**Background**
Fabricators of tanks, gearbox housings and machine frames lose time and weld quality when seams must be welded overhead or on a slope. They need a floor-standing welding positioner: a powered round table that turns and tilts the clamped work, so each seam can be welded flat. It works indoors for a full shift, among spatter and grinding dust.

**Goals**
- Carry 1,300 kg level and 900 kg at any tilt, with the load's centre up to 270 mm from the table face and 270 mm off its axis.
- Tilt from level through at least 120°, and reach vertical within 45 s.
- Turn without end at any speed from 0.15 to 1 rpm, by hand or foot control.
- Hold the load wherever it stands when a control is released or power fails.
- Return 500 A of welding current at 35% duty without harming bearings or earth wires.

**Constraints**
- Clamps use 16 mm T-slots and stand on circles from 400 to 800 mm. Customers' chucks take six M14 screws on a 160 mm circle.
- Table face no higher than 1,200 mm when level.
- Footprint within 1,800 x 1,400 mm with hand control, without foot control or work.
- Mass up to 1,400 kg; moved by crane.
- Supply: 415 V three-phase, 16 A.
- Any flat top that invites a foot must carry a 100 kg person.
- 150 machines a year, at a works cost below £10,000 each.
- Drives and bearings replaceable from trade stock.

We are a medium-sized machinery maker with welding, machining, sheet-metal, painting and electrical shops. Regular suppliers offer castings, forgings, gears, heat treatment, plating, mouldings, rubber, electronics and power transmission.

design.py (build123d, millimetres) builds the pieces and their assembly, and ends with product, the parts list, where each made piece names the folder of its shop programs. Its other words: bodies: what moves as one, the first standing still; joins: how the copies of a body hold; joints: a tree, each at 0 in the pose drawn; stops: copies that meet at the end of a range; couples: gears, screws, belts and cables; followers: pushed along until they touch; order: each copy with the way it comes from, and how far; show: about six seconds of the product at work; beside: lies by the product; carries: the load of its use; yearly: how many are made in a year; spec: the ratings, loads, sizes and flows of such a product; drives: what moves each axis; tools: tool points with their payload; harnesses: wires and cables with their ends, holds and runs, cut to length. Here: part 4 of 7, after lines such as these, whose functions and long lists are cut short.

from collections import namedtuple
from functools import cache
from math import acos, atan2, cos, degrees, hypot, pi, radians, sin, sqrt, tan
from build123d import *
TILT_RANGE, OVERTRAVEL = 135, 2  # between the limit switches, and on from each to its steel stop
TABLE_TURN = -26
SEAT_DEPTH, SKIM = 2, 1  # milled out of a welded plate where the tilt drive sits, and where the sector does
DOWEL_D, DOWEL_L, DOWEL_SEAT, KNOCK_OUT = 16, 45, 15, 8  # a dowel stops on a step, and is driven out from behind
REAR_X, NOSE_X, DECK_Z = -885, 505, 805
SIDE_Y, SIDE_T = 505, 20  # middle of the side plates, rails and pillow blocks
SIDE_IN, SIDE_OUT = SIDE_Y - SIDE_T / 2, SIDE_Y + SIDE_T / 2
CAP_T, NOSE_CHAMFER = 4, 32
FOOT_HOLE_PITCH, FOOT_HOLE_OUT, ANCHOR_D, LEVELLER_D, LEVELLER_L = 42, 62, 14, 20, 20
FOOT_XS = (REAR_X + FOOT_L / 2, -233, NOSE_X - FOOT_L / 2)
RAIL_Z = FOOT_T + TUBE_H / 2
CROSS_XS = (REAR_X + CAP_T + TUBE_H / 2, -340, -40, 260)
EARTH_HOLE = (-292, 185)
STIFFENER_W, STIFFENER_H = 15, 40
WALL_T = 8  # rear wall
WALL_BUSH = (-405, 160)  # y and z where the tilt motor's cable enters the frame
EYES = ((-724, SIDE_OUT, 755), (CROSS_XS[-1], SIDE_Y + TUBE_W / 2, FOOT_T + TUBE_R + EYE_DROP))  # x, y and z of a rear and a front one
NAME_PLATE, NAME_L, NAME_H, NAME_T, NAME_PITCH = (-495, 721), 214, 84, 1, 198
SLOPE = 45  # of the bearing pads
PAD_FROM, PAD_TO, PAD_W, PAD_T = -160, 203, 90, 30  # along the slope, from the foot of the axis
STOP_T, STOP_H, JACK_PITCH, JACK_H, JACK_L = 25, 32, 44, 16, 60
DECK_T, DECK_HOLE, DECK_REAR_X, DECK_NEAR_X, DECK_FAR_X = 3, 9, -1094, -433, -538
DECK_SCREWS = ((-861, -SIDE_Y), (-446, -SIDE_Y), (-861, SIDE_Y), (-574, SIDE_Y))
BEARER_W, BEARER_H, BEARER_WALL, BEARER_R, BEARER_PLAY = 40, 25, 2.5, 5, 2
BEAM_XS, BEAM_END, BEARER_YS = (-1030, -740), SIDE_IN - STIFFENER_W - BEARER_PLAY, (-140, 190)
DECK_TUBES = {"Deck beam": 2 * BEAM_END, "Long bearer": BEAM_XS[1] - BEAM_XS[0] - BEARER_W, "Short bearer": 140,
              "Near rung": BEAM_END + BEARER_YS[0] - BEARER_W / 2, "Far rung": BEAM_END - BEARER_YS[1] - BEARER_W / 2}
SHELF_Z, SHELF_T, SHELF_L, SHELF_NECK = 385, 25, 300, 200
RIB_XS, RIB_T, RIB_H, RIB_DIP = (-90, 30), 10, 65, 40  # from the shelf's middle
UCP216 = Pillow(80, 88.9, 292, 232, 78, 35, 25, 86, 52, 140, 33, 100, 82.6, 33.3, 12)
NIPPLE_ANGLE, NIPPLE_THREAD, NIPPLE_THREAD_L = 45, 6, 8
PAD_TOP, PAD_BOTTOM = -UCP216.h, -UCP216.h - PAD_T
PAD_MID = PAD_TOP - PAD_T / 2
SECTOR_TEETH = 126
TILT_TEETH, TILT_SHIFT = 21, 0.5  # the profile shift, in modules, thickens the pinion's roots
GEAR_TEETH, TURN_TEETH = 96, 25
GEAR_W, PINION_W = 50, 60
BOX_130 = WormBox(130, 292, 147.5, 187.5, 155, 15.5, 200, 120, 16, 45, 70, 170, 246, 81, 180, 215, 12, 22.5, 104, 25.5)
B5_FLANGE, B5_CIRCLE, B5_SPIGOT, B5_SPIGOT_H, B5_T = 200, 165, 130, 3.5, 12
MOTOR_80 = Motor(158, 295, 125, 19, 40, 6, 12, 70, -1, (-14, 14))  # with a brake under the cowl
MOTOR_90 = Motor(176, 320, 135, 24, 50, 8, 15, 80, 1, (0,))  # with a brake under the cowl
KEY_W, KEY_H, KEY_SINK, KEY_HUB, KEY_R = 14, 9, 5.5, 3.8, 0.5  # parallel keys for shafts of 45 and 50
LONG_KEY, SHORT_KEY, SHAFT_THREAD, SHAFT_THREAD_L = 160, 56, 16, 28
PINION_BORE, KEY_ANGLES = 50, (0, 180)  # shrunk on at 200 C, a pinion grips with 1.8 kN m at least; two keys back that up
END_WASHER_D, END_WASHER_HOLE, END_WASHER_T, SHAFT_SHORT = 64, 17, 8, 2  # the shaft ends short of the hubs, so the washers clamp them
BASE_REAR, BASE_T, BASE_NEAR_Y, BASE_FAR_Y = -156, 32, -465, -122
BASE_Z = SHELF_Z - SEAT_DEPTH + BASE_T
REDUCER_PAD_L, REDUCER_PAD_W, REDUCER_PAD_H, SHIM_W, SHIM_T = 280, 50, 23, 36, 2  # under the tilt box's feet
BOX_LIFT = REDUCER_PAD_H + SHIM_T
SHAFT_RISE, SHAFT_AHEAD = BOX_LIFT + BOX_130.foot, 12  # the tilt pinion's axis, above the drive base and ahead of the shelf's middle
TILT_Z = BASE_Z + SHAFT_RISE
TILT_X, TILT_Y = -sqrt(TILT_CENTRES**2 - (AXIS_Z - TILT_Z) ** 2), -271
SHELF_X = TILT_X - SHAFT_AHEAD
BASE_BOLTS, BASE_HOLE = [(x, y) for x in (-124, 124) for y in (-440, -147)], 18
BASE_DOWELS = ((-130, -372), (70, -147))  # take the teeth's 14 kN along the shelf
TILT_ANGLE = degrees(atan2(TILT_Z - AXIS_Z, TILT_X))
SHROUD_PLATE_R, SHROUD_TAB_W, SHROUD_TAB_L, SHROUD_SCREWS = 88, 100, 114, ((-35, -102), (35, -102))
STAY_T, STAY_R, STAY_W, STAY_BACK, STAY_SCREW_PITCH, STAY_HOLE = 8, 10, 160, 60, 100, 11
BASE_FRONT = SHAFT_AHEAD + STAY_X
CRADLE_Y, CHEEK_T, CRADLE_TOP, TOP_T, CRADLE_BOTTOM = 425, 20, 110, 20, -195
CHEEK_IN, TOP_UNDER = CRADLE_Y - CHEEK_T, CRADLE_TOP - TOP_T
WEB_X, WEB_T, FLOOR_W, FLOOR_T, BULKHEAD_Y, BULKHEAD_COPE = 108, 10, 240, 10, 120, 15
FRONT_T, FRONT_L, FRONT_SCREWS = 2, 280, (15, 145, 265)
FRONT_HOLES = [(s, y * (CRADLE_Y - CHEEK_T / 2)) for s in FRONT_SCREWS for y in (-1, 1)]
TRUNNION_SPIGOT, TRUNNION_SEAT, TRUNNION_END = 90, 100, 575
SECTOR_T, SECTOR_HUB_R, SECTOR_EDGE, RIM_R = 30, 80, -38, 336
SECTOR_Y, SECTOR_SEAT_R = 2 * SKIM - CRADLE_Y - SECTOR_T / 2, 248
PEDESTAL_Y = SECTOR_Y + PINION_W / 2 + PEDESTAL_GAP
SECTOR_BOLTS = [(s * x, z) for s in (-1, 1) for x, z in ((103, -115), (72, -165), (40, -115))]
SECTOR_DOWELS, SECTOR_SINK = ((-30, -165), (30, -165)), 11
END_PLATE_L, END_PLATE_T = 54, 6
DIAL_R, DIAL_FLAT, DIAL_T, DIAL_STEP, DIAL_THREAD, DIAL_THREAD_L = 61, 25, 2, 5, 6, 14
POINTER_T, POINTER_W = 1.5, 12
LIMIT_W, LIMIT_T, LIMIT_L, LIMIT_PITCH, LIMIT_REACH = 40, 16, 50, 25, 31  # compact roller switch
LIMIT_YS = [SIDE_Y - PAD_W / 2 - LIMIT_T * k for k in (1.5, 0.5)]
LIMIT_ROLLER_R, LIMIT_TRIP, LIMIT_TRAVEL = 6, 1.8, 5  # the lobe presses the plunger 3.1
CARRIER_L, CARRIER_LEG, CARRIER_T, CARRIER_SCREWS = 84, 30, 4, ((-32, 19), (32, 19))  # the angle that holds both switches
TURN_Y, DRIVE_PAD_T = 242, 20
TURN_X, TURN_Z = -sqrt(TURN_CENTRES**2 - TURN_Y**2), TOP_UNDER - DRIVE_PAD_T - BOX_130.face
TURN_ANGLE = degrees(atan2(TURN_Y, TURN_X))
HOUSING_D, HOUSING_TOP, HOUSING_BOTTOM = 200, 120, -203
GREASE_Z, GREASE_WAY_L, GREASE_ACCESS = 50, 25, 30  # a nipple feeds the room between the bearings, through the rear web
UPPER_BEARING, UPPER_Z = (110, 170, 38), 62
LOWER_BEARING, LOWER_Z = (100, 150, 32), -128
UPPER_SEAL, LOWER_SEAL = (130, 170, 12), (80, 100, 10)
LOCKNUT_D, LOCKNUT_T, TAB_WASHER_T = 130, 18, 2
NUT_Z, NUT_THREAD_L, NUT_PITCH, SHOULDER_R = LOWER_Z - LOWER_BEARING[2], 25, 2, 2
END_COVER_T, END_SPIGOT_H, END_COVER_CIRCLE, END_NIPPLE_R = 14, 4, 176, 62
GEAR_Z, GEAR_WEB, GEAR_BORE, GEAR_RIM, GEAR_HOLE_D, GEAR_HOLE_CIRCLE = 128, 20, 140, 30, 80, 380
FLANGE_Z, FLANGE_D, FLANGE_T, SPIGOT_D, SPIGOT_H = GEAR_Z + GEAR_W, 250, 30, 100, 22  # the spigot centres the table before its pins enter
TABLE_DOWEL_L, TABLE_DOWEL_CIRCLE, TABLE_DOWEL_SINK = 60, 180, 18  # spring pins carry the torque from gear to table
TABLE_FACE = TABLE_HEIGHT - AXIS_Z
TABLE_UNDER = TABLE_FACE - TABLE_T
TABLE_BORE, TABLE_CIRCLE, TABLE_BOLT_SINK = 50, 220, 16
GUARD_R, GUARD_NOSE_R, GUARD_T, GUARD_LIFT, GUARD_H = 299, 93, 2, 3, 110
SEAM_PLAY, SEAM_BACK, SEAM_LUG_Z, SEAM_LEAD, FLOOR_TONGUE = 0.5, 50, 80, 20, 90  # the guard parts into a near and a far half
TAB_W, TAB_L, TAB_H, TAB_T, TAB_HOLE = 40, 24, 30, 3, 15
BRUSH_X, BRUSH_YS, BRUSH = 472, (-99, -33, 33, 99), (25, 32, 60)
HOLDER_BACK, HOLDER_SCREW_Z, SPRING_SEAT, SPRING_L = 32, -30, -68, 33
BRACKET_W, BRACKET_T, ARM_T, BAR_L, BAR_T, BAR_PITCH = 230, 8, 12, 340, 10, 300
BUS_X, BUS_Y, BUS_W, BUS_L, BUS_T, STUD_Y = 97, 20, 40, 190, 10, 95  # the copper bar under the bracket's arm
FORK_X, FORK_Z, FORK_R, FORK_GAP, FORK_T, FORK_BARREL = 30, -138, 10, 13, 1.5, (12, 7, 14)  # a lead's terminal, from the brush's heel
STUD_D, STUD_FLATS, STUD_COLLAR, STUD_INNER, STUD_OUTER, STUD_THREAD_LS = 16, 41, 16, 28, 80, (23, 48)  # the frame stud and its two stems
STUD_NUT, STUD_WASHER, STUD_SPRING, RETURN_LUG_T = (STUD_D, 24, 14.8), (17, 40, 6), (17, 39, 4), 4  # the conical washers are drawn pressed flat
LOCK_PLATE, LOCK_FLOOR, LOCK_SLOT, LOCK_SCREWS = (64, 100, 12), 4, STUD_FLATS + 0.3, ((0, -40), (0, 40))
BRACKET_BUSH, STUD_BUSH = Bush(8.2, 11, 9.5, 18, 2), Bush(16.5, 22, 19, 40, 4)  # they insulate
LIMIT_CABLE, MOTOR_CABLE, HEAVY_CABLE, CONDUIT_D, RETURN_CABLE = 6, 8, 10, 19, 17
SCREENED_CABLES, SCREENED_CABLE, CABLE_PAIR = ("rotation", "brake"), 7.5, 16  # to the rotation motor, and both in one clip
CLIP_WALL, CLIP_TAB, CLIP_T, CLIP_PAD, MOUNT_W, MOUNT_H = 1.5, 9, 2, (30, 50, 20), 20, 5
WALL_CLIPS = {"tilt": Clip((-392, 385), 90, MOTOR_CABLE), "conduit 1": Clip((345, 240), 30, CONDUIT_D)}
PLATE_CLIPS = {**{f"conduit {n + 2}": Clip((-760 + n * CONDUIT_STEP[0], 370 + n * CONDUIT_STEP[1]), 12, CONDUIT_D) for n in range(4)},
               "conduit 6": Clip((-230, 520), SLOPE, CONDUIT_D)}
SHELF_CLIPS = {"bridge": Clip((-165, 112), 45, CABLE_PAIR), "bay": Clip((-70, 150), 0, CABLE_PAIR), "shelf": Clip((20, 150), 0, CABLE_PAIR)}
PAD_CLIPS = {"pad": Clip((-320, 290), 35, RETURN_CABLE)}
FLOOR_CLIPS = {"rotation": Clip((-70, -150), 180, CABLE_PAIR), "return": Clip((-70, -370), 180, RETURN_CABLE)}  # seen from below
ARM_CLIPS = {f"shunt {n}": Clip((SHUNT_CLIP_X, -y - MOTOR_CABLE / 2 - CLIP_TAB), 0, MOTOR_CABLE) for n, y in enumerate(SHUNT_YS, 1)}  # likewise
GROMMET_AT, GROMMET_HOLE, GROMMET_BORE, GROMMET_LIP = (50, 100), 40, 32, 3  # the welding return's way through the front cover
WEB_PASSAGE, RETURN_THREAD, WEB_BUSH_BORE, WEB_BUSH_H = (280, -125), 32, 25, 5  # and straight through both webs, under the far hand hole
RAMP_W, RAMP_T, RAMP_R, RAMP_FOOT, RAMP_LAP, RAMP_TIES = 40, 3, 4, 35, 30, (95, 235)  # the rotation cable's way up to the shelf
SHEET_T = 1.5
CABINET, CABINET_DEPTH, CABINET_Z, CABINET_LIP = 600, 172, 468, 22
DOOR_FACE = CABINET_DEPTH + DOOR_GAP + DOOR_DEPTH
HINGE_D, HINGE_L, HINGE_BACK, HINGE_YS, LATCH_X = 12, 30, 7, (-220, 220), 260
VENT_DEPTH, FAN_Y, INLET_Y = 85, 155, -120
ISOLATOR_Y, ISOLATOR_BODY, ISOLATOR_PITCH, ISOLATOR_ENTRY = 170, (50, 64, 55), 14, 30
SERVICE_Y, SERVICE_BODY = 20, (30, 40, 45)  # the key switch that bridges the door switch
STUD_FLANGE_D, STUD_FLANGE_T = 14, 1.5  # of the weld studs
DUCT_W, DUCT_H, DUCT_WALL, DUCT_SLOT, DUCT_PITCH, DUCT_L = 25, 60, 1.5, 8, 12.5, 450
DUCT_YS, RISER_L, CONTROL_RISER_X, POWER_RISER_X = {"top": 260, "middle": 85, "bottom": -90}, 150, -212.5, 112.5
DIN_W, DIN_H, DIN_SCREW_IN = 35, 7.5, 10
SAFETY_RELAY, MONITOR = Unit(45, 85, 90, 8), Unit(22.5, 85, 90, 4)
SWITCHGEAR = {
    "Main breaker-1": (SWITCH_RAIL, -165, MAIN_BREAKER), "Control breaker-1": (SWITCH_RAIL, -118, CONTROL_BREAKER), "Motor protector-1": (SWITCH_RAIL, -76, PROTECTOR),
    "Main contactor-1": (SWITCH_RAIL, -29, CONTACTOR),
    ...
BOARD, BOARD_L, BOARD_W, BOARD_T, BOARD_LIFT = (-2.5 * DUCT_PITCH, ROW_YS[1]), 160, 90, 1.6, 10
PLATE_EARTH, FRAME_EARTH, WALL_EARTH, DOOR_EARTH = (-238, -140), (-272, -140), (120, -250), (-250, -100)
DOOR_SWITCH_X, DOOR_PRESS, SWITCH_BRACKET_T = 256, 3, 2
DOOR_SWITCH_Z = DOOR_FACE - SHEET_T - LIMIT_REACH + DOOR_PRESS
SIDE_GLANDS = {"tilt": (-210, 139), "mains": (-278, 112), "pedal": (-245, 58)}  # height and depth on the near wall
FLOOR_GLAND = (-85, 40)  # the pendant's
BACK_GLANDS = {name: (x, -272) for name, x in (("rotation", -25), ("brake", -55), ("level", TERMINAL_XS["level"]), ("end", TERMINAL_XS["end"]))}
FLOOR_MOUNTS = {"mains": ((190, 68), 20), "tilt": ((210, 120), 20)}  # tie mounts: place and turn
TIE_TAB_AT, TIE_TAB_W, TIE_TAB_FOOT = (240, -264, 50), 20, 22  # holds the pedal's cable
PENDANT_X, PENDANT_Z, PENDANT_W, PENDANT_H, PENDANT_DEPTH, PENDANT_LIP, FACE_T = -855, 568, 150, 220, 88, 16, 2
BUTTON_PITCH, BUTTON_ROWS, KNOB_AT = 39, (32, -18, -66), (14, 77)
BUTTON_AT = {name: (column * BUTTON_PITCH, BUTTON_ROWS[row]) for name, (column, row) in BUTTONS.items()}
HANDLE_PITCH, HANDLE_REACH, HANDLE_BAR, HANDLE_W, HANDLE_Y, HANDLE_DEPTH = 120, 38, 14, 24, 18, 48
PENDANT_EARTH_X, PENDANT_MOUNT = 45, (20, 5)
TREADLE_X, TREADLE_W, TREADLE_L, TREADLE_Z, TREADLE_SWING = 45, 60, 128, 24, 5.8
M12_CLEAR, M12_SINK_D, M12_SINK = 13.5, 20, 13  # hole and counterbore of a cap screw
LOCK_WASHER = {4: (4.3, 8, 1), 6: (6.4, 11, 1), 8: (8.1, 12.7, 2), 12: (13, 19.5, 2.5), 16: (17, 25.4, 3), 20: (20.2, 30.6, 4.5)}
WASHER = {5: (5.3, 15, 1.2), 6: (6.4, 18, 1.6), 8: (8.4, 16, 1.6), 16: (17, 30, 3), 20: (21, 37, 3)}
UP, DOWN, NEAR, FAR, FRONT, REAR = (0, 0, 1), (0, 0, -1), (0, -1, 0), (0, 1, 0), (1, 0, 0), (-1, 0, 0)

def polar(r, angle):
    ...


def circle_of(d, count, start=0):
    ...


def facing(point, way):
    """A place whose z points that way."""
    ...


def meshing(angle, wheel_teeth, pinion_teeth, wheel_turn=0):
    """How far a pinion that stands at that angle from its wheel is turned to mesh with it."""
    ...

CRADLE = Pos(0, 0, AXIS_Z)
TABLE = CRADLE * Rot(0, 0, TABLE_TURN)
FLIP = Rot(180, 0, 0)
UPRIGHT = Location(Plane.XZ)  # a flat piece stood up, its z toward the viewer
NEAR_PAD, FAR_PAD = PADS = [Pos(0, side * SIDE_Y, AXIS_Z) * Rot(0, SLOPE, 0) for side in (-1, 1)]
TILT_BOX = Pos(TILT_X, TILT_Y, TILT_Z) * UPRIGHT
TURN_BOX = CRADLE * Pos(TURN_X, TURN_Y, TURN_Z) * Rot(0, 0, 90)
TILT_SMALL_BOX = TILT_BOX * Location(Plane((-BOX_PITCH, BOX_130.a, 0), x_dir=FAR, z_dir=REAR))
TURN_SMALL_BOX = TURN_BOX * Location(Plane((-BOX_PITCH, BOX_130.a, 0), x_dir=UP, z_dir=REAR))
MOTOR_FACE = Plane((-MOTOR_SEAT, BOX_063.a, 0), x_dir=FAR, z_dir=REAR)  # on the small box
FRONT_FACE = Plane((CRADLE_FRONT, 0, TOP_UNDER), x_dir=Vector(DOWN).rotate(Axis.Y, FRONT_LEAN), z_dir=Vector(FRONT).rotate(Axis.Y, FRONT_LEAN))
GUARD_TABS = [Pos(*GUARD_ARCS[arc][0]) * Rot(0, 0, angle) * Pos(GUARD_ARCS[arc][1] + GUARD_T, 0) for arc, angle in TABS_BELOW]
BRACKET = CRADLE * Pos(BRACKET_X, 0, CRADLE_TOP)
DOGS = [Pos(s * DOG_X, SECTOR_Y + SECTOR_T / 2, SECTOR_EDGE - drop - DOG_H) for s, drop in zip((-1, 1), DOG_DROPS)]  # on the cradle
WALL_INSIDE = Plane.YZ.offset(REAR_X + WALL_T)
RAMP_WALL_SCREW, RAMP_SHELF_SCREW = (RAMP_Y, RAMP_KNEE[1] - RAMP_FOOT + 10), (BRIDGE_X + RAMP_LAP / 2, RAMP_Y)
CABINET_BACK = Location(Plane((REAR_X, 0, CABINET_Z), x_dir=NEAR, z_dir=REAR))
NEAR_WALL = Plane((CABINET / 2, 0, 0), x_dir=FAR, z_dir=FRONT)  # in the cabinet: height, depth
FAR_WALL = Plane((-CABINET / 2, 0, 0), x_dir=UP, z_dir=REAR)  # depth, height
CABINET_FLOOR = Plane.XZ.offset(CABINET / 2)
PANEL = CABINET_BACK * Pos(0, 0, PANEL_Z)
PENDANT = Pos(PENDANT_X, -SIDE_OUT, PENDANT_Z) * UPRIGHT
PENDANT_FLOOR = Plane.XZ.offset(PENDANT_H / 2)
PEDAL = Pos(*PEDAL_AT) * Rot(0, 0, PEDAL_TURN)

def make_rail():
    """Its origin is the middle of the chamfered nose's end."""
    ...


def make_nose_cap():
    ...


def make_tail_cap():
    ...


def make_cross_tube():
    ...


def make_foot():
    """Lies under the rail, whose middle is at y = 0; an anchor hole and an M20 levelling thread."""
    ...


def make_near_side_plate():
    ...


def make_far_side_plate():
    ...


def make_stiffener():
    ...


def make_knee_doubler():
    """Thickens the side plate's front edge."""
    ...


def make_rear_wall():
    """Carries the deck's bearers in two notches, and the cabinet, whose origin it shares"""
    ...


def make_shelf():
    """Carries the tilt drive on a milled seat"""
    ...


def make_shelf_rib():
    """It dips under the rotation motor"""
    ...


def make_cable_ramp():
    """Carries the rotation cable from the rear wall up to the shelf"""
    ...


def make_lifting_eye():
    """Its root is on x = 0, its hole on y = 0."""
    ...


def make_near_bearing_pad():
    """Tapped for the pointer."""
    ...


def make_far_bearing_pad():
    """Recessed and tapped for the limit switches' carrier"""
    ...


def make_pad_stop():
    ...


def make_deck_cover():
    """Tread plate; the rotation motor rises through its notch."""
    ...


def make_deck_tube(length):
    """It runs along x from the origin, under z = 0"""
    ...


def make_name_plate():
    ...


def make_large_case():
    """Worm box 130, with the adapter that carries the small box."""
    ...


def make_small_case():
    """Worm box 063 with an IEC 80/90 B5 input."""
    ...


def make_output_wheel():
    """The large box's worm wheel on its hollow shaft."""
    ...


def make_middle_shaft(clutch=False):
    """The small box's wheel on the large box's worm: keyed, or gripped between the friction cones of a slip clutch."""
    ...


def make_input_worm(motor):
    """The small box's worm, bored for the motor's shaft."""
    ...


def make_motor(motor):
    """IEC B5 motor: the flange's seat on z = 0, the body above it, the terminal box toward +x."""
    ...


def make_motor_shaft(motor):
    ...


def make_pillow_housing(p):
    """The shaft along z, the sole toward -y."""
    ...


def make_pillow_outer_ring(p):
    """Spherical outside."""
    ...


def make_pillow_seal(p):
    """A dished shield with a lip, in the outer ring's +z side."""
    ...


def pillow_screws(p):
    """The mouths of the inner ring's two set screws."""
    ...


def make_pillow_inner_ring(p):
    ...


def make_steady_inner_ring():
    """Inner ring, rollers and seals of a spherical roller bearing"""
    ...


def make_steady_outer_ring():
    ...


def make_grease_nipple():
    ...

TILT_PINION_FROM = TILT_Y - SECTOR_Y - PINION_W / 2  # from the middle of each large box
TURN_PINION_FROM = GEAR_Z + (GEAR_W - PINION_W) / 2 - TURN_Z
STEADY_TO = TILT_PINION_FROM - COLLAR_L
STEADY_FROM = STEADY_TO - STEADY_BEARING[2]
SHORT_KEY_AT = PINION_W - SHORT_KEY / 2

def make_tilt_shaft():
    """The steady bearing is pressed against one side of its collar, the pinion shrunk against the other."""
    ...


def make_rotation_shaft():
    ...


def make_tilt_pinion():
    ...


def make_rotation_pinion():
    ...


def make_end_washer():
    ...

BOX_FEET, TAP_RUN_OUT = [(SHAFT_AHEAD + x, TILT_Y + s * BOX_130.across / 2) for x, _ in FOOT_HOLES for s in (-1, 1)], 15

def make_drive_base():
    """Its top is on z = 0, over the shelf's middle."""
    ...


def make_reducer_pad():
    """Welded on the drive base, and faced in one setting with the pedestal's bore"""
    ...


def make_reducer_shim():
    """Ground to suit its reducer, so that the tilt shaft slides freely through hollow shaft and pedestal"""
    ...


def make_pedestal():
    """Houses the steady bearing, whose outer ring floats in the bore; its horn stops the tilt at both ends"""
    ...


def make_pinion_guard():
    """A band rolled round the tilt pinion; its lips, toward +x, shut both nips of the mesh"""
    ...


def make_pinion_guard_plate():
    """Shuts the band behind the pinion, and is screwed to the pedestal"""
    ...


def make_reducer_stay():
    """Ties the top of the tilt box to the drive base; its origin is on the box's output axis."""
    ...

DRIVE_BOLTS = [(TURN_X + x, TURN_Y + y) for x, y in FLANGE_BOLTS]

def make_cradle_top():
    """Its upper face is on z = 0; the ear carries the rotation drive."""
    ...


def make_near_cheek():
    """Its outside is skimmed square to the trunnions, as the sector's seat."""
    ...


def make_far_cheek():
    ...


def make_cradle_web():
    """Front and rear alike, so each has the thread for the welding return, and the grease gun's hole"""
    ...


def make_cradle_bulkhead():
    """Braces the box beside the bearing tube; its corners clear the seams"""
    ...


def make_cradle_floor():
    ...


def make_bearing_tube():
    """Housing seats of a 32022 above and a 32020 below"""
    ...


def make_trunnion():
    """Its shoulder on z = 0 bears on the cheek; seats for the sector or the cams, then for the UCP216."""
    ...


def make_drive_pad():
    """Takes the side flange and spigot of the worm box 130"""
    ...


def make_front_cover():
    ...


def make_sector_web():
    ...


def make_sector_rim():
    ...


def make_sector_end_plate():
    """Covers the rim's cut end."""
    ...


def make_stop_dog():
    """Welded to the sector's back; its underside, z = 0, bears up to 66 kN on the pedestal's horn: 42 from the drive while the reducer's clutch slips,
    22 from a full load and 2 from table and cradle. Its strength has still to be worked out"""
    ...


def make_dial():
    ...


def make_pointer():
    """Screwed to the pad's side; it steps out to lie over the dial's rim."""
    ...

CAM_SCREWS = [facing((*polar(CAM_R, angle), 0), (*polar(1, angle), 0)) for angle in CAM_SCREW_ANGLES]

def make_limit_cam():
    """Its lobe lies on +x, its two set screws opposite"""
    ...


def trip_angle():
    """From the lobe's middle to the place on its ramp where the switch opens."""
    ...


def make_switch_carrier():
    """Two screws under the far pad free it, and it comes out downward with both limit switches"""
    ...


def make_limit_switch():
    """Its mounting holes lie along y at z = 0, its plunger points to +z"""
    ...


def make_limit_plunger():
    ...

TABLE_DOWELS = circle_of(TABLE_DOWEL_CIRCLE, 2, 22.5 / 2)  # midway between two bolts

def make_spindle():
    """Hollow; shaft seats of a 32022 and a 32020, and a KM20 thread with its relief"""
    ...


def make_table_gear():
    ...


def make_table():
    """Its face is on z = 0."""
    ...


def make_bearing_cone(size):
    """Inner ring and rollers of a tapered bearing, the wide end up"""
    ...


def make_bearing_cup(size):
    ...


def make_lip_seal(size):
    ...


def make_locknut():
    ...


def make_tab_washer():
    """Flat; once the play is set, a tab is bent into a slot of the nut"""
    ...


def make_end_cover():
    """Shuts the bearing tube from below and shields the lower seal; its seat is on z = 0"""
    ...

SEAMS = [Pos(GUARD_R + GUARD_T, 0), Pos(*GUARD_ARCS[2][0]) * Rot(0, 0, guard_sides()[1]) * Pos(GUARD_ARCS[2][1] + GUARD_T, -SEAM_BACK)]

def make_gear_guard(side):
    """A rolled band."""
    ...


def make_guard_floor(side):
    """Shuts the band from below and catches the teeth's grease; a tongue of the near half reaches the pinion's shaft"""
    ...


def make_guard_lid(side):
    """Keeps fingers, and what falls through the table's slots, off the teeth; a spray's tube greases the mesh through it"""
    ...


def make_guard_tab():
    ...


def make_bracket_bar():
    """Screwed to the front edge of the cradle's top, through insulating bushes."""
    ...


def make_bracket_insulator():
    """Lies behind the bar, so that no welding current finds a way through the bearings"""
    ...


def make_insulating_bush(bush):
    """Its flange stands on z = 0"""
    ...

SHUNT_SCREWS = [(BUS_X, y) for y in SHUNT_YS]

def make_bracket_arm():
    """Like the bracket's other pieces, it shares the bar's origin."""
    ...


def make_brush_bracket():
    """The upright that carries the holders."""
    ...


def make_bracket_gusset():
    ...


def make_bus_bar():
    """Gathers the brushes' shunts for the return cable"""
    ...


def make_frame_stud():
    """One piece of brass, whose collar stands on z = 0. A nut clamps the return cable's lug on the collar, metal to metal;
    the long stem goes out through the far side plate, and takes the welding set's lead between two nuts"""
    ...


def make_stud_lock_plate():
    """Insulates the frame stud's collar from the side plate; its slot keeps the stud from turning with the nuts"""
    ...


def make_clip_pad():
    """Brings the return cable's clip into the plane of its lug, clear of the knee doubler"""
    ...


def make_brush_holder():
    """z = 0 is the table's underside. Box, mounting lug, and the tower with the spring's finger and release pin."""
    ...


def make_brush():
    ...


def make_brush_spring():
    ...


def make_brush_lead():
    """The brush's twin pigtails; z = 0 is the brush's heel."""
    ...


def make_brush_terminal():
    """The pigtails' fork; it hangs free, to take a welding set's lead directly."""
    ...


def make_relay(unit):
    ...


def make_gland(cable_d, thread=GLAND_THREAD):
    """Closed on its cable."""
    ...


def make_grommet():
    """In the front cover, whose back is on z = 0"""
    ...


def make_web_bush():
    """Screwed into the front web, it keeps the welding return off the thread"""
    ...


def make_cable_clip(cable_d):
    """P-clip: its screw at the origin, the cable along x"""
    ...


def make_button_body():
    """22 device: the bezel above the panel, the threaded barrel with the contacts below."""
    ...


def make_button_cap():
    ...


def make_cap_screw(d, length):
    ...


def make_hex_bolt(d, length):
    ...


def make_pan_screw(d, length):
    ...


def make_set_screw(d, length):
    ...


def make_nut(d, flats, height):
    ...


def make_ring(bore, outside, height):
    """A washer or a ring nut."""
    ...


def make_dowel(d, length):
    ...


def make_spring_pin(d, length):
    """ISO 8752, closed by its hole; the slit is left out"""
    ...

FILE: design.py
def make_key(length, square_end=False):
    """DIN 6885, form A or AB; it lies along z, its sole on x = 0."""
    with BuildPart() as key:
        with BuildSketch(Plane.YZ):
            SlotOverall(length, KEY_W, rotation=90)
            if square_end:
                Rectangle(KEY_W, length / 2, align=(Align.CENTER, Align.MIN))
        extrude(amount=KEY_H)
        chamfer(key.edges().group_by(Axis.X)[-1], KEY_R)
    return key.part


# ================================================================ places of the copies
def on(place, points, height=0):
    """Places at those points of a face."""
    return [Location(place) * Pos(u, v, height) for u, v in points]


def pillow_bolts(place, p, height=0):
    return [place * facing((s * p.pitch / 2, p.foot - p.h + height, 0), FAR) for s in (-1, 1)]


def pillow_nipple(place, p):
    return place * facing((*polar(p.r, NIPPLE_ANGLE), 0), (*polar(1, NIPPLE_ANGLE), 0))


def on_rail(copy):
    rail, x, _ = SWITCHGEAR[copy]
    return PANEL * Pos(x, rail.y, DIN_H)


FEET = [Pos(x, -SIDE_Y) for x in FOOT_XS] + [Pos(x, SIDE_Y) * Rot(0, 0, 180) for x in FOOT_XS]
RAIL_NOSES = [Pos(NOSE_X - CAP_T, s * SIDE_Y, RAIL_Z) for s in (-1, 1)]
NEAR_FACE = Plane.XZ.offset(SIDE_OUT)
*LONG_BEARERS, SHORT_BEARER = [Pos(x + BEARER_W / 2, y, DECK_Z) for x in BEAM_XS for y in BEARER_YS]

NEAR_RUNG, FAR_RUNG = [bearer * Pos(DECK_TUBES[name] - BEARER_W / 2, s * BEARER_W / 2) * Rot(0, 0, s * 90)
                       for bearer, name, s in ((LONG_BEARERS[-1], "Long bearer", -1), (SHORT_BEARER, "Short bearer", 1))]
BASE = Pos(SHELF_X, 0, BASE_Z)
REDUCER_PADS = on(BASE, [(SHAFT_AHEAD, TILT_Y + s * BOX_130.across / 2) for s in (-1, 1)], REDUCER_PAD_H)
TILT_SHAFT = TILT_BOX * Rot(0, 0, meshing(TILT_ANGLE, SECTOR_TEETH, TILT_TEETH))
TURN_SHAFT = TURN_BOX * Rot(0, 0, meshing(TURN_ANGLE, GEAR_TEETH, TURN_TEETH, TABLE_TURN) - 90)
SHAFTS = ((TILT_SHAFT, TILT_PINION_FROM), (TURN_SHAFT, TURN_PINION_FROM))
PINION_KEYS = [shaft * Rot(0, 0, angle) * Pos(PINION_BORE / 2 - KEY_SINK, 0, start + SHORT_KEY_AT) for shaft, start in SHAFTS for angle in KEY_ANGLES]
SHAFT_ENDS = [shaft * end for shaft, start in SHAFTS for end in (Pos(0, 0, start + PINION_W), FLIP * Pos(0, 0, BOX_130.hub_l / 2))]
TILT_MOTOR, TURN_MOTOR = [box * Location(MOTOR_FACE) * Rot(0, 0, 180) for box in (TILT_SMALL_BOX, TURN_SMALL_BOX)]
STEADY = TILT_BOX * Pos(0, 0, (STEADY_FROM + STEADY_TO) / 2)
SHROUD = Pos(TILT_X, PEDESTAL_Y, TILT_Z) * UPRIGHT
CABLE_STAY = CRADLE * Pos(TURN_X, TURN_Y, TURN_Z - BOX_130.face)
PILLOWS = [pad * UPRIGHT for pad in PADS]
INNER_RINGS = [CRADLE * Rot(0, 0, turn) * Pos(0, -SIDE_Y) * UPRIGHT for turn in (0, 180)]
SECTOR = CRADLE * Pos(0, SECTOR_Y) * UPRIGHT
DIAL = CRADLE * Pos(0, -TRUNNION_END) * UPRIGHT
POINTER = NEAR_PAD * Location(Plane((0, -PAD_W / 2, PAD_MID), x_dir=UP, z_dir=NEAR))
LIMITS = [Pos(0, y - SIDE_Y) * FAR_PAD * Pos(0, 0, PAD_MID) for y in LIMIT_YS]
CARRIER = FAR_PAD * Pos(0, -PAD_W / 2, PAD_BOTTOM - CARRIER_T)
CAMS = [CRADLE * Pos(0, y) * UPRIGHT * Rot(0, 0, 270 - SLOPE + tilt) for y, tilt in zip(LIMIT_YS, (-trip_angle(), TILT_RANGE + trip_angle()))]
CRADLE_DECK = CRADLE * Pos(0, 0, CRADLE_TOP)
END_COVER = CRADLE * Pos(0, 0, HOUSING_BOTTOM) * FLIP
NIPPLES = [*[pillow_nipple(pillow, UCP216) for pillow in PILLOWS], END_COVER * Pos(0, END_NIPPLE_R, END_COVER_T), CRADLE * facing((-HOUSING_D / 2, 0, GREASE_Z), REAR)]
GUARD = CRADLE_DECK * Pos(0, 0, GUARD_LIFT)
LID = GUARD * Pos(0, 0, GUARD_H)
NEAR_LUGS, FAR_LUGS = [[GUARD * seam * Pos(0, 0, SEAM_LUG_Z) * Rot(side * turn, 0, 0) for seam, turn in zip(SEAMS, (-90, 90))] for side in (-1, 1)]
BRUSHES = [CRADLE * Pos(BRUSH_X, y, TABLE_UNDER) for y in BRUSH_YS]
DOOR = CABINET_BACK * Pos(0, 0, DOOR_FACE)
HINGES = [Pos(REAR_X - CABINET_DEPTH + HINGE_BACK, CABINET / 2 + HINGE_D / 2 + 1, CABINET_Z + y) * Rot(0, 0, -90) for y in HINGE_YS]
VENTS = [CABINET_BACK * Location(NEAR_WALL) * Pos(FAN_Y, VENT_DEPTH), CABINET_BACK * Location(FAR_WALL) * Pos(VENT_DEPTH, INLET_Y)]
ISOLATOR, SERVICE_SWITCH = on(CABINET_BACK * Location(FAR_WALL), [(VENT_DEPTH, y) for y in (ISOLATOR_Y, SERVICE_Y)])
DOOR_SWITCH = CABINET_BACK * Pos(DOOR_SWITCH_X, DUCT_YS["bottom"], DOOR_SWITCH_Z) * Rot(0, 0, -90)
EARTH_STUDS = [face * Pos(0, 0, STUD_FLANGE_T) for face in (PANEL * Pos(*PLATE_EARTH), CABINET_BACK * Location(FAR_WALL) * Pos(*WALL_EARTH, -SHEET_T) * FLIP,
                                                             DOOR * Pos(*DOOR_EARTH, -SHEET_T) * FLIP)]
EARTH_SCREW = CABINET_BACK * Pos(*FRAME_EARTH, SHEET_T)
GLANDS = {
    **{name: CABINET_BACK * Location(NEAR_WALL) * Pos(*at) for name, at in SIDE_GLANDS.items()},
    **{name: CABINET_BACK * Pos(*at) * FLIP for name, at in BACK_GLANDS.items()},
    "pendant": CABINET_BACK * Location(CABINET_FLOOR) * Pos(*FLOOR_GLAND),
    "hand": PENDANT * Location(PENDANT_FLOOR) * Pos(0, PENDANT_DEPTH / 2),
}
PLAIN_GLANDS = [name for name in GLANDS if name not in SCREENED_CABLES]
WALL_GLAND = Location(WALL_INSIDE) * Pos(*WALL_BUSH)
WEB_BUSH, RETURN_GLAND = [CRADLE * facing((side * (WEB_X + WEB_T / 2), *WEB_PASSAGE), (side, 0, 0)) for side in (1, -1)]
GROMMET = CRADLE * Location(FRONT_FACE) * Pos(*GROMMET_AT)
SHELF = Pos(SHELF_X, 0, SHELF_Z)
CLIP_FACES = ((WALL_CLIPS, Location(WALL_INSIDE)), (PLATE_CLIPS, Pos(0, SIDE_IN) * UPRIGHT), (PAD_CLIPS, Pos(0, SIDE_IN - CLIP_PAD[2]) * UPRIGHT),
              (SHELF_CLIPS, SHELF), (FLOOR_CLIPS, CRADLE * Pos(0, 0, CRADLE_BOTTOM) * FLIP), (ARM_CLIPS, BRACKET * Pos(0, 0, -ARM_T) * FLIP))
CLIPS = {name: clip._replace(at=face * Pos(*clip.at) * Rot(0, 0, clip.turn)) for clips, face in CLIP_FACES for name, clip in clips.items()}
RAMP_SCREWS = [Location(WALL_INSIDE) * Pos(*RAMP_WALL_SCREW, RAMP_T), SHELF * Pos(*RAMP_SHELF_SCREW, RAMP_T)]
BRACKET_STUD, *SHUNT_LUGS = [BRACKET * Pos(x, y, -ARM_T - BUS_T) * FLIP for x, y in [(BUS_X, STUD_Y), *SHUNT_SCREWS]]
BRACKET_BUSHES = [BRACKET * facing((BAR_T, s * BAR_PITCH / 2, -TOP_T / 2), FRONT) for s in (-1, 1)]
STUD_INSIDE, STUD_OUTSIDE = [Pos(0, y) * UPRIGHT * Pos(*EARTH_HOLE) * side for y, side in ((SIDE_IN, Pos()), (SIDE_OUT, FLIP))]
FRAME_STUD = STUD_INSIDE * Pos(0, 0, LOCK_FLOOR)
STUD_SPRINGS = [FRAME_STUD * Pos(0, 0, STUD_COLLAR + RETURN_LUG_T), STUD_OUTSIDE * Pos(0, 0, STUD_BUSH.t + STUD_WASHER[2])]
STUD_NUTS = [STUD_SPRINGS[side] * Pos(0, 0, STUD_SPRING[2] + n * STUD_NUT[2]) for side, n in ((0, 0), (1, 0), (1, 1))]
MOUNTS = {name: CABINET_BACK * Location(CABINET_FLOOR) * Pos(*at, -SHEET_T) * Rot(0, 0, turn + 90) * FLIP for name, (at, turn) in FLOOR_MOUNTS.items()}
MOUNTS["pendant"] = PENDANT * Pos(*PENDANT_MOUNT, SHEET_T)
MOUNTS["inverter"] = PANEL * Pos(POWER_RISER_X + DUCT_W / 2 + MOUNT_W, BOARD[1] + DUCT_PITCH / 2) * Rot(0, 0, 90)
TIE_TAB = CABINET_BACK * Pos(*TIE_TAB_AT)
FACE = PENDANT * Pos(0, 0, PENDANT_DEPTH + FACE_T)
PENDANT_EARTH = PENDANT * Location(PENDANT_FLOOR) * Pos(PENDANT_EARTH_X, PENDANT_DEPTH / 2)
DEVICES = {name: FACE * Pos(*at) for name, at in BUTTON_AT.items()}
KNOB = FACE * Pos(*KNOB_AT, -FACE_T)
HANDLES = [PENDANT * Pos(s * PENDANT_W / 2, HANDLE_Y, HANDLE_DEPTH) * Rot(0, s * 90, 0) for s in (-1, 1)]
TREADLES = [PEDAL * Pos(s * TREADLE_X, TREADLE_L, TREADLE_Z) for s in (-1, 1)]

if __name__ == "__main__":

    def at(places, piece):
        return [place * piece for place in places]

    def clips_for(cable_d):
        return at([clip.at for clip in CLIPS.values() if clip.d == cable_d], make_cable_clip(cable_d))

    large_case, small_case, output_wheel = make_large_case(), make_small_case(), make_output_wheel()
    button_body, button_cap, monitor = make_button_body(), make_button_cap(), make_relay(MONITOR)
    assembly = Compound(children=[
        *at(RAIL_NOSES, make_rail()),  # Rail
        *at(RAIL_NOSES, make_nose_cap()),  # Nose cap
        *at([Pos(REAR_X, s * SIDE_Y, RAIL_Z) * Location(Plane.YZ) for s in (-1, 1)], make_tail_cap()),  # Tail cap
        *at([Pos(x, 0, RAIL_Z) for x in CROSS_XS], make_cross_tube()),  # Cross tube
        *at(FEET, make_foot()),  # Foot
        *at([foot * Pos(FOOT_HOLE_PITCH / 2, -FOOT_HOLE_OUT, LEVELLER_L) for foot in FEET], make_set_screw(LEVELLER_D, LEVELLER_L)),  # Levelling screw
        Pos(0, -SIDE_Y) * UPRIGHT * make_near_side_plate(),  # Near side plate-1
        Pos(0, SIDE_Y) * UPRIGHT * make_far_side_plate(),  # Far side plate-1
        *at([Pos(REAR_X + WALL_T, s * (SIDE_IN - STIFFENER_W / 2), DECK_Z) for s in (-1, 1)], make_stiffener()),  # Stiffener
        *at([Pos(0, s * (SIDE_IN - STIFFENER_W / 2)) * UPRIGHT for s in (-1, 1)], make_knee_doubler()),  # Knee doubler
        CABINET_BACK * make_rear_wall(),  # Rear wall-1
        SHELF * make_shelf(),  # Shelf-1
        *at([Pos(SHELF_X + x, 0, SHELF_Z - SHELF_T) for x in RIB_XS], make_shelf_rib()),  # Shelf rib
        *at([Pos(x, s * y, z) * Rot(0, 0, s * 90) * UPRIGHT for s in (-1, 1) for x, y, z in EYES], make_lifting_eye()),  # Lifting eye
        NEAR_PAD * Pos(0, 0, PAD_TOP) * make_near_bearing_pad(),  # Near bearing pad-1
        FAR_PAD * Pos(0, 0, PAD_TOP) * make_far_bearing_pad(),  # Far bearing pad-1
        *at([pad * Pos(PAD_TO, 0, PAD_TOP) for pad in PADS], make_pad_stop()),  # Pad stop
        *at([pad * facing((UCP216.l / 2 + JACK_L, s * JACK_PITCH / 2, PAD_TOP + JACK_H), FRONT) for pad in PADS for s in (-1, 1)], make_set_screw(12, JACK_L)),  # Jack screw
        Pos(0, 0, DECK_Z) * make_deck_cover(),  # Deck cover-1
        *at([Pos(x, -BEAM_END, DECK_Z) * Rot(0, 0, 90) for x in BEAM_XS], make_deck_tube(DECK_TUBES["Deck beam"])),  # Deck beam
        *at(LONG_BEARERS, make_deck_tube(DECK_TUBES["Long bearer"])),  # Long bearer
        SHORT_BEARER * make_deck_tube(DECK_TUBES["Short bearer"]),  # Short bearer-1
        NEAR_RUNG * make_deck_tube(DECK_TUBES["Near rung"]),  # Near rung-1
        FAR_RUNG * make_deck_tube(DECK_TUBES["Far rung"]),  # Far rung-1
        *at(on(Plane.XY, DECK_SCREWS, DECK_Z + DECK_T), make_ring(*WASHER[8])),  # Deck washer
        *at(on(Plane.XY, DECK_SCREWS, DECK_Z + DECK_T + WASHER[8][2]), make_ring(*LOCK_WASHER[8])),  # Deck lock washer
        *at(on(Plane.XY, DECK_SCREWS, DECK_Z + DECK_T + WASHER[8][2] + LOCK_WASHER[8][2]), make_cap_screw(8, 20)),  # Deck screw
        Location(NEAR_FACE) * Pos(*NAME_PLATE) * make_name_plate(),  # Name plate-1
        *at(on(NEAR_FACE, [(NAME_PLATE[0] + s * NAME_PITCH / 2, NAME_PLATE[1]) for s in (-1, 1)], NAME_T), make_pan_screw(3, 6)),  # Name plate screw

        BASE * make_drive_base(),  # Drive base-1
        BASE * Pos(SHAFT_AHEAD, PEDESTAL_Y) * make_pedestal(),  # Pedestal-1
        *at(REDUCER_PADS, make_reducer_pad()),  # Reducer pad
        *at([pad * Pos(0, 0, SHIM_T) for pad in REDUCER_PADS], make_reducer_shim()),  # Reducer shim
        *at(on(BASE, BASE_DOWELS, -BASE_T - DOWEL_SEAT), make_dowel(DOWEL_D, DOWEL_L)),  # Base dowel
        *at(on(BASE, BASE_BOLTS), make_ring(*WASHER[16])),  # Base washer
        *at(on(BASE, BASE_BOLTS, WASHER[16][2]), make_hex_bolt(16, 55)),  # Base bolt
        TILT_BOX * large_case,  # Tilt large case-1
        TILT_SMALL_BOX * small_case,  # Tilt small case-1
        TILT_SHAFT * output_wheel,  # Tilt output wheel-1
        TILT_SMALL_BOX * make_middle_shaft(clutch=True),  # Tilt middle shaft-1
        TILT_MOTOR * make_input_worm(MOTOR_90),  # Tilt input worm-1
        TILT_MOTOR * make_motor(MOTOR_90),  # Tilt motor case-1
        TILT_MOTOR * make_motor_shaft(MOTOR_90),  # Tilt motor shaft-1
        *at([p for motor in (TILT_MOTOR, TURN_MOTOR) for p in on(motor, circle_of(B5_CIRCLE, 4, 45), B5_T)], make_hex_bolt(10, 25)),  # Motor bolt
        *at(on(BASE, BOX_FEET, BOX_LIFT + BOX_130.wall), make_hex_bolt(14, 35)),  # Reducer foot bolt
        Pos(TILT_X, TILT_Y, TILT_Z) * make_reducer_stay(),  # Reducer stay-1
        *at([TILT_BOX * facing((BOX_130.along / 2, BOX_130.top - BOX_130.wall, s * BOX_130.across / 2), NEAR) for s in (-1, 1)], make_hex_bolt(14, 25)),  # Stay bolt
        *at([BASE * facing((BASE_FRONT + STAY_T, TILT_Y + s * STAY_SCREW_PITCH / 2, -BASE_T / 2), FRONT) for s in (-1, 1)], make_hex_bolt(10, 25)),  # Stay screw
        TILT_SHAFT * make_tilt_shaft(),  # Tilt shaft-1
        TILT_SHAFT * Pos(0, 0, TILT_PINION_FROM) * make_tilt_pinion(),  # Tilt pinion-1
        *at([shaft * Pos(BOX_130.bore / 2 - KEY_SINK, 0) for shaft, start in SHAFTS], make_key(LONG_KEY)),  # Long key
        *at(PINION_KEYS, make_key(SHORT_KEY, square_end=True)),  # Short key
        *at(SHAFT_ENDS, make_end_washer()),  # End washer
        *at([end * Pos(0, 0, END_WASHER_T) for end in SHAFT_ENDS], make_ring(*LOCK_WASHER[16])),  # End lock washer
        *at([end * Pos(0, 0, END_WASHER_T + LOCK_WASHER[16][2]) for end in SHAFT_ENDS], make_hex_bolt(16, 35)),  # End bolt
        STEADY * make_steady_outer_ring(),  # Steady outer ring-1
        STEADY * make_steady_inner_ring(),  # Steady inner ring-1
        SHROUD * make_pinion_guard_plate(),  # Pinion guard plate-1
        SHROUD * Pos(0, 0, GUARD_T) * Rot(0, 0, TILT_ANGLE + 180) * make_pinion_guard(),  # Pinion guard-1
        *at(on(SHROUD, SHROUD_SCREWS, GUARD_T), make_cap_screw(6, 12)),  # Pinion guard screw

        *at(PILLOWS, make_pillow_housing(UCP216)),  # Pillow housing
        *at(PILLOWS, make_pillow_outer_ring(UCP216)),  # Pillow outer ring
        *at(INNER_RINGS, make_pillow_inner_ring(UCP216)),  # Pillow inner ring
        *at([pillow * side for pillow in PILLOWS for side in (Pos(), FLIP)], make_pillow_seal(UCP216)),  # Pillow seal
        *at([ring * mouth for ring in INNER_RINGS for mouth in pillow_screws(UCP216)], make_set_screw(12, 10)),  # Pillow set screw
        *at([p for pillow in PILLOWS for p in pillow_bolts(pillow, UCP216)], make_ring(*WASHER[20])),  # Pillow washer
        *at([p for pillow in PILLOWS for p in pillow_bolts(pillow, UCP216, WASHER[20][2])], make_ring(*LOCK_WASHER[20])),  # Pillow lock washer
        *at([p for pillow in PILLOWS for p in pillow_bolts(pillow, UCP216, WASHER[20][2] + LOCK_WASHER[20][2])], make_cap_screw(20, 70)),  # Pillow bolt
        *at(NIPPLES, make_grease_nipple()),  # Grease nipple
        CRADLE_DECK * make_cradle_top(),  # Cradle top-1
        CRADLE * Pos(0, CHEEK_T / 2 - CRADLE_Y) * make_near_cheek(),  # Near cheek-1
        CRADLE * Pos(0, CRADLE_Y - CHEEK_T / 2) * make_far_cheek(),  # Far cheek-1
        *at([CRADLE * Pos(s * WEB_X, 0, TOP_UNDER) for s in (-1, 1)], make_cradle_web()),  # Cradle web
        *at([CRADLE * Pos(0, s * BULKHEAD_Y, TOP_UNDER) for s in (-1, 1)], make_cradle_bulkhead()),  # Cradle bulkhead
        CRADLE * Pos(0, 0, CRADLE_BOTTOM) * make_cradle_floor(),  # Cradle floor-1
        CRADLE * make_bearing_tube(),  # Bearing tube-1
        *at([CRADLE * facing((0, s * CRADLE_Y, 0), (0, s, 0)) for s in (-1, 1)], make_trunnion()),  # Trunnion
        CRADLE * Pos(TURN_X, TURN_Y, TOP_UNDER) * make_drive_pad(),  # Drive pad-1
        CRADLE * Location(FRONT_FACE) * make_front_cover(),  # Front cover-1
        *at(on(CRADLE * Location(FRONT_FACE), FRONT_HOLES, FRONT_T), make_cap_screw(6, 12)),  # Front cover screw
        SECTOR * make_sector_web(),  # Sector web-1
        SECTOR * make_sector_rim(),  # Sector rim-1
        *at([CRADLE * Pos(s * (RIM_R + END_PLATE_L / 2 - 8), SECTOR_Y, SECTOR_EDGE) for s in (-1, 1)], make_sector_end_plate()),  # Sector end plate
        *at([CRADLE * dog for dog in DOGS], make_stop_dog()),  # Stop dog
        *at(on(SECTOR, SECTOR_BOLTS, SECTOR_T / 2 - SECTOR_SINK), make_cap_screw(12, 35)),  # Sector bolt
        *at(on(SECTOR, SECTOR_DOWELS, SKIM - SECTOR_T / 2 - DOWEL_SEAT), make_dowel(DOWEL_D, DOWEL_L)),  # Sector dowel
        DIAL * make_dial(),  # Dial-1
        DIAL * Pos(0, 0, DIAL_T) * make_cap_screw(6, 12),  # Dial screw-1
        POINTER * make_pointer(),  # Pointer-1
        POINTER * Pos(0, 0, POINTER_T) * make_cap_screw(5, 10),  # Pointer screw-1
        *at(CAMS, make_limit_cam()),  # Limit cam
        *at([cam * mouth for cam in CAMS for mouth in CAM_SCREWS], make_set_screw(6, 16)),  # Cam set screw
        CARRIER * make_switch_carrier(),  # Switch carrier-1

        *at([place * FLIP for place in on(CARRIER, CARRIER_SCREWS)], make_cap_screw(6, 12)),  # Carrier screw
        *at([*LIMITS, DOOR_SWITCH], make_limit_switch()),  # Limit switch
        *at([LIMITS[0] * Pos(0, 0, -LIMIT_TRIP), LIMITS[1], DOOR_SWITCH * Pos(0, 0, -DOOR_PRESS)], make_limit_plunger()),  # Limit plunger
        *at([LIMITS[0] * facing((s * LIMIT_PITCH / 2, 4 - LIMIT_T / 2, 0), NEAR) for s in (-1, 1)], make_pan_screw(4, 35)),  # Limit switch screw

        TURN_BOX * large_case,  # Rotation large case-1
        TURN_SMALL_BOX * small_case,  # Rotation small case-1
        TURN_SHAFT * output_wheel,  # Rotation output wheel-1
        TURN_SMALL_BOX * make_middle_shaft(),  # Rotation middle shaft-1
        TURN_MOTOR * make_input_worm(MOTOR_80),  # Rotation input worm-1
        TURN_MOTOR * make_motor(MOTOR_80),  # Rotation motor case-1
        TURN_MOTOR * make_motor_shaft(MOTOR_80),  # Rotation motor shaft-1
        *at(on(CRADLE_DECK, DRIVE_BOLTS, -M12_SINK), make_ring(*LOCK_WASHER[12])),  # Flange lock washer
        *at(on(CRADLE_DECK, DRIVE_BOLTS, LOCK_WASHER[12][2] - M12_SINK), make_cap_screw(12, 50)),  # Reducer flange bolt
        TURN_SHAFT * make_rotation_shaft(),  # Rotation shaft-1
        TURN_SHAFT * Pos(0, 0, TURN_PINION_FROM) * make_rotation_pinion(),  # Rotation pinion-1
        TABLE * make_spindle(),  # Spindle-1
        TABLE * Pos(0, 0, GEAR_Z) * make_table_gear(),  # Table gear-1
        *at(on(TABLE, circle_of(TABLE_CIRCLE, 8, 22.5), FLANGE_Z + FLANGE_T - M12_SINK), make_cap_screw(12, 35)),  # Gear bolt
        *at(on(TABLE, TABLE_DOWELS, FLANGE_Z - DOWEL_SEAT), make_spring_pin(DOWEL_D, TABLE_DOWEL_L)),  # Table dowel
        TABLE * Pos(0, 0, UPPER_Z) * make_bearing_cone(UPPER_BEARING),  # Upper bearing cone-1
        CRADLE * Pos(0, 0, UPPER_Z) * make_bearing_cup(UPPER_BEARING),  # Upper bearing cup-1
        TABLE * Pos(0, 0, LOWER_Z) * FLIP * make_bearing_cone(LOWER_BEARING),  # Lower bearing cone-1
        CRADLE * Pos(0, 0, LOWER_Z) * FLIP * make_bearing_cup(LOWER_BEARING),  # Lower bearing cup-1
        CRADLE * Pos(0, 0, HOUSING_TOP - 2 - UPPER_SEAL[2]) * make_lip_seal(UPPER_SEAL),  # Upper seal-1
        END_COVER * make_lip_seal(LOWER_SEAL),  # Lower seal-1
        TABLE * Pos(0, 0, NUT_Z) * FLIP * make_tab_washer(),  # Tab washer-1
        TABLE * Pos(0, 0, NUT_Z - TAB_WASHER_T) * FLIP * make_locknut(),  # Locknut-1
        END_COVER * make_end_cover(),  # End cover-1
        *at(on(END_COVER, circle_of(END_COVER_CIRCLE, 6), END_COVER_T), make_cap_screw(8, 25)),  # End cover screw
        TABLE * Pos(0, 0, TABLE_FACE) * make_table(),  # Table-1
        *at(on(TABLE, circle_of(TABLE_CIRCLE, 8), TABLE_FACE - TABLE_BOLT_SINK), make_cap_screw(12, 90)),  # Table bolt
        GUARD * make_gear_guard(-1),  # Near gear guard-1
        GUARD * make_guard_floor(-1),  # Near guard floor-1
        LID * make_guard_lid(-1),  # Near guard lid-1
        GUARD * make_gear_guard(1),  # Far gear guard-1
        GUARD * make_guard_floor(1),  # Far guard floor-1
        LID * make_guard_lid(1),  # Far guard lid-1
        *at([CRADLE_DECK * tab for tab in GUARD_TABS] + NEAR_LUGS + FAR_LUGS, make_guard_tab()),  # Guard tab
        *at([CRADLE_DECK * tab * Pos(TAB_HOLE, 0, TAB_T) for tab in GUARD_TABS], make_cap_screw(6, 12)),  # Guard screw
        *at([lug * Pos(TAB_HOLE, 0, TAB_T) for lug in NEAR_LUGS], make_cap_screw(6, 16)),  # Seam screw
        *at([lug * Pos(TAB_HOLE, 0, TAB_T) for lug in FAR_LUGS], make_nut(6, 10, 5.2)),  # Seam nut

        BRACKET * make_bracket_bar(),  # Bracket bar-1
        BRACKET * make_bracket_arm(),  # Bracket arm-1
        BRACKET * make_brush_bracket(),  # Brush bracket-1
        BRACKET * make_bracket_gusset(),  # Bracket gusset-1
        BRACKET * make_bracket_insulator(),  # Bracket insulator-1
        *at(BRACKET_BUSHES, make_insulating_bush(BRACKET_BUSH)),  # Bracket bush
        *at([bush * Pos(0, 0, BRACKET_BUSH.t) for bush in BRACKET_BUSHES], make_ring(*WASHER[8])),  # Bracket washer
        *at([bush * Pos(0, 0, BRACKET_BUSH.t + WASHER[8][2]) for bush in BRACKET_BUSHES], make_cap_screw(8, 30)),  # Bracket screw
        *at(BRUSHES, make_brush_holder()),  # Brush holder
        *at(BRUSHES, make_brush()),  # Brush
        *at([brush * Pos(0, 0, SPRING_SEAT) for brush in BRUSHES], make_brush_spring()),  # Brush spring
        *at([brush * Pos(0, 0, -BRUSH[2]) for brush in BRUSHES], make_brush_lead()),  # Brush lead
        *at([brush * Pos(FORK_X, 0, FORK_Z - BRUSH[2]) for brush in BRUSHES], make_brush_terminal()),  # Brush terminal
        *at([brush * facing((-HOLDER_BACK - BRACKET_T, 0, HOLDER_SCREW_Z), REAR) for brush in BRUSHES], make_cap_screw(8, 20)),  # Holder screw
        BRACKET * Pos(BUS_X, 0, -ARM_T) * make_bus_bar(),  # Bus bar-1
        *at(SHUNT_LUGS, make_cap_screw(8, 20)),  # Shunt screw
        BRACKET_STUD * make_hex_bolt(12, 40),  # Bracket stud-1
        BRACKET_STUD * FLIP * Pos(0, 0, BUS_T + ARM_T) * make_nut(12, 18, 10.8),  # Bracket stud nut-1
        STUD_INSIDE * make_stud_lock_plate(),  # Stud lock plate-1
        *at(on(STUD_INSIDE, LOCK_SCREWS, LOCK_PLATE[2]), make_ring(*WASHER[6])),  # Lock plate washer
        *at(on(STUD_INSIDE, LOCK_SCREWS, LOCK_PLATE[2] + WASHER[6][2]), make_cap_screw(6, 20)),  # Lock plate screw
        FRAME_STUD * make_frame_stud(),  # Frame stud-1
        STUD_OUTSIDE * make_insulating_bush(STUD_BUSH),  # Stud bush-1
        STUD_OUTSIDE * Pos(0, 0, STUD_BUSH.t) * make_ring(*STUD_WASHER),  # Frame stud washer-1
        *at(STUD_SPRINGS, make_ring(*STUD_SPRING)),  # Conical washer
        *at(STUD_NUTS, make_nut(*STUD_NUT)),  # Frame stud nut
        CLIPS["pad"].at * make_clip_pad(),  # Clip pad-1
        GROMMET * make_grommet(),  # Grommet-1
        WEB_BUSH * make_web_bush(),  # Web bush-1
        RETURN_GLAND * make_gland(RETURN_CABLE, RETURN_THREAD),  # Return gland-1
        *clips_for(CONDUIT_D),  # Conduit clip
        *clips_for(MOTOR_CABLE),  # Motor cable clip
        *clips_for(CABLE_PAIR),  # Rotation cable clip
        *clips_for(RETURN_CABLE),  # Return cable clip
        *at([clip.at * Pos(0, 0, CLIP_T) for clip in CLIPS.values()], make_cap_screw(6, 10)),  # Clip screw
        Pos() * make_cable_ramp(),  # Cable ramp-1
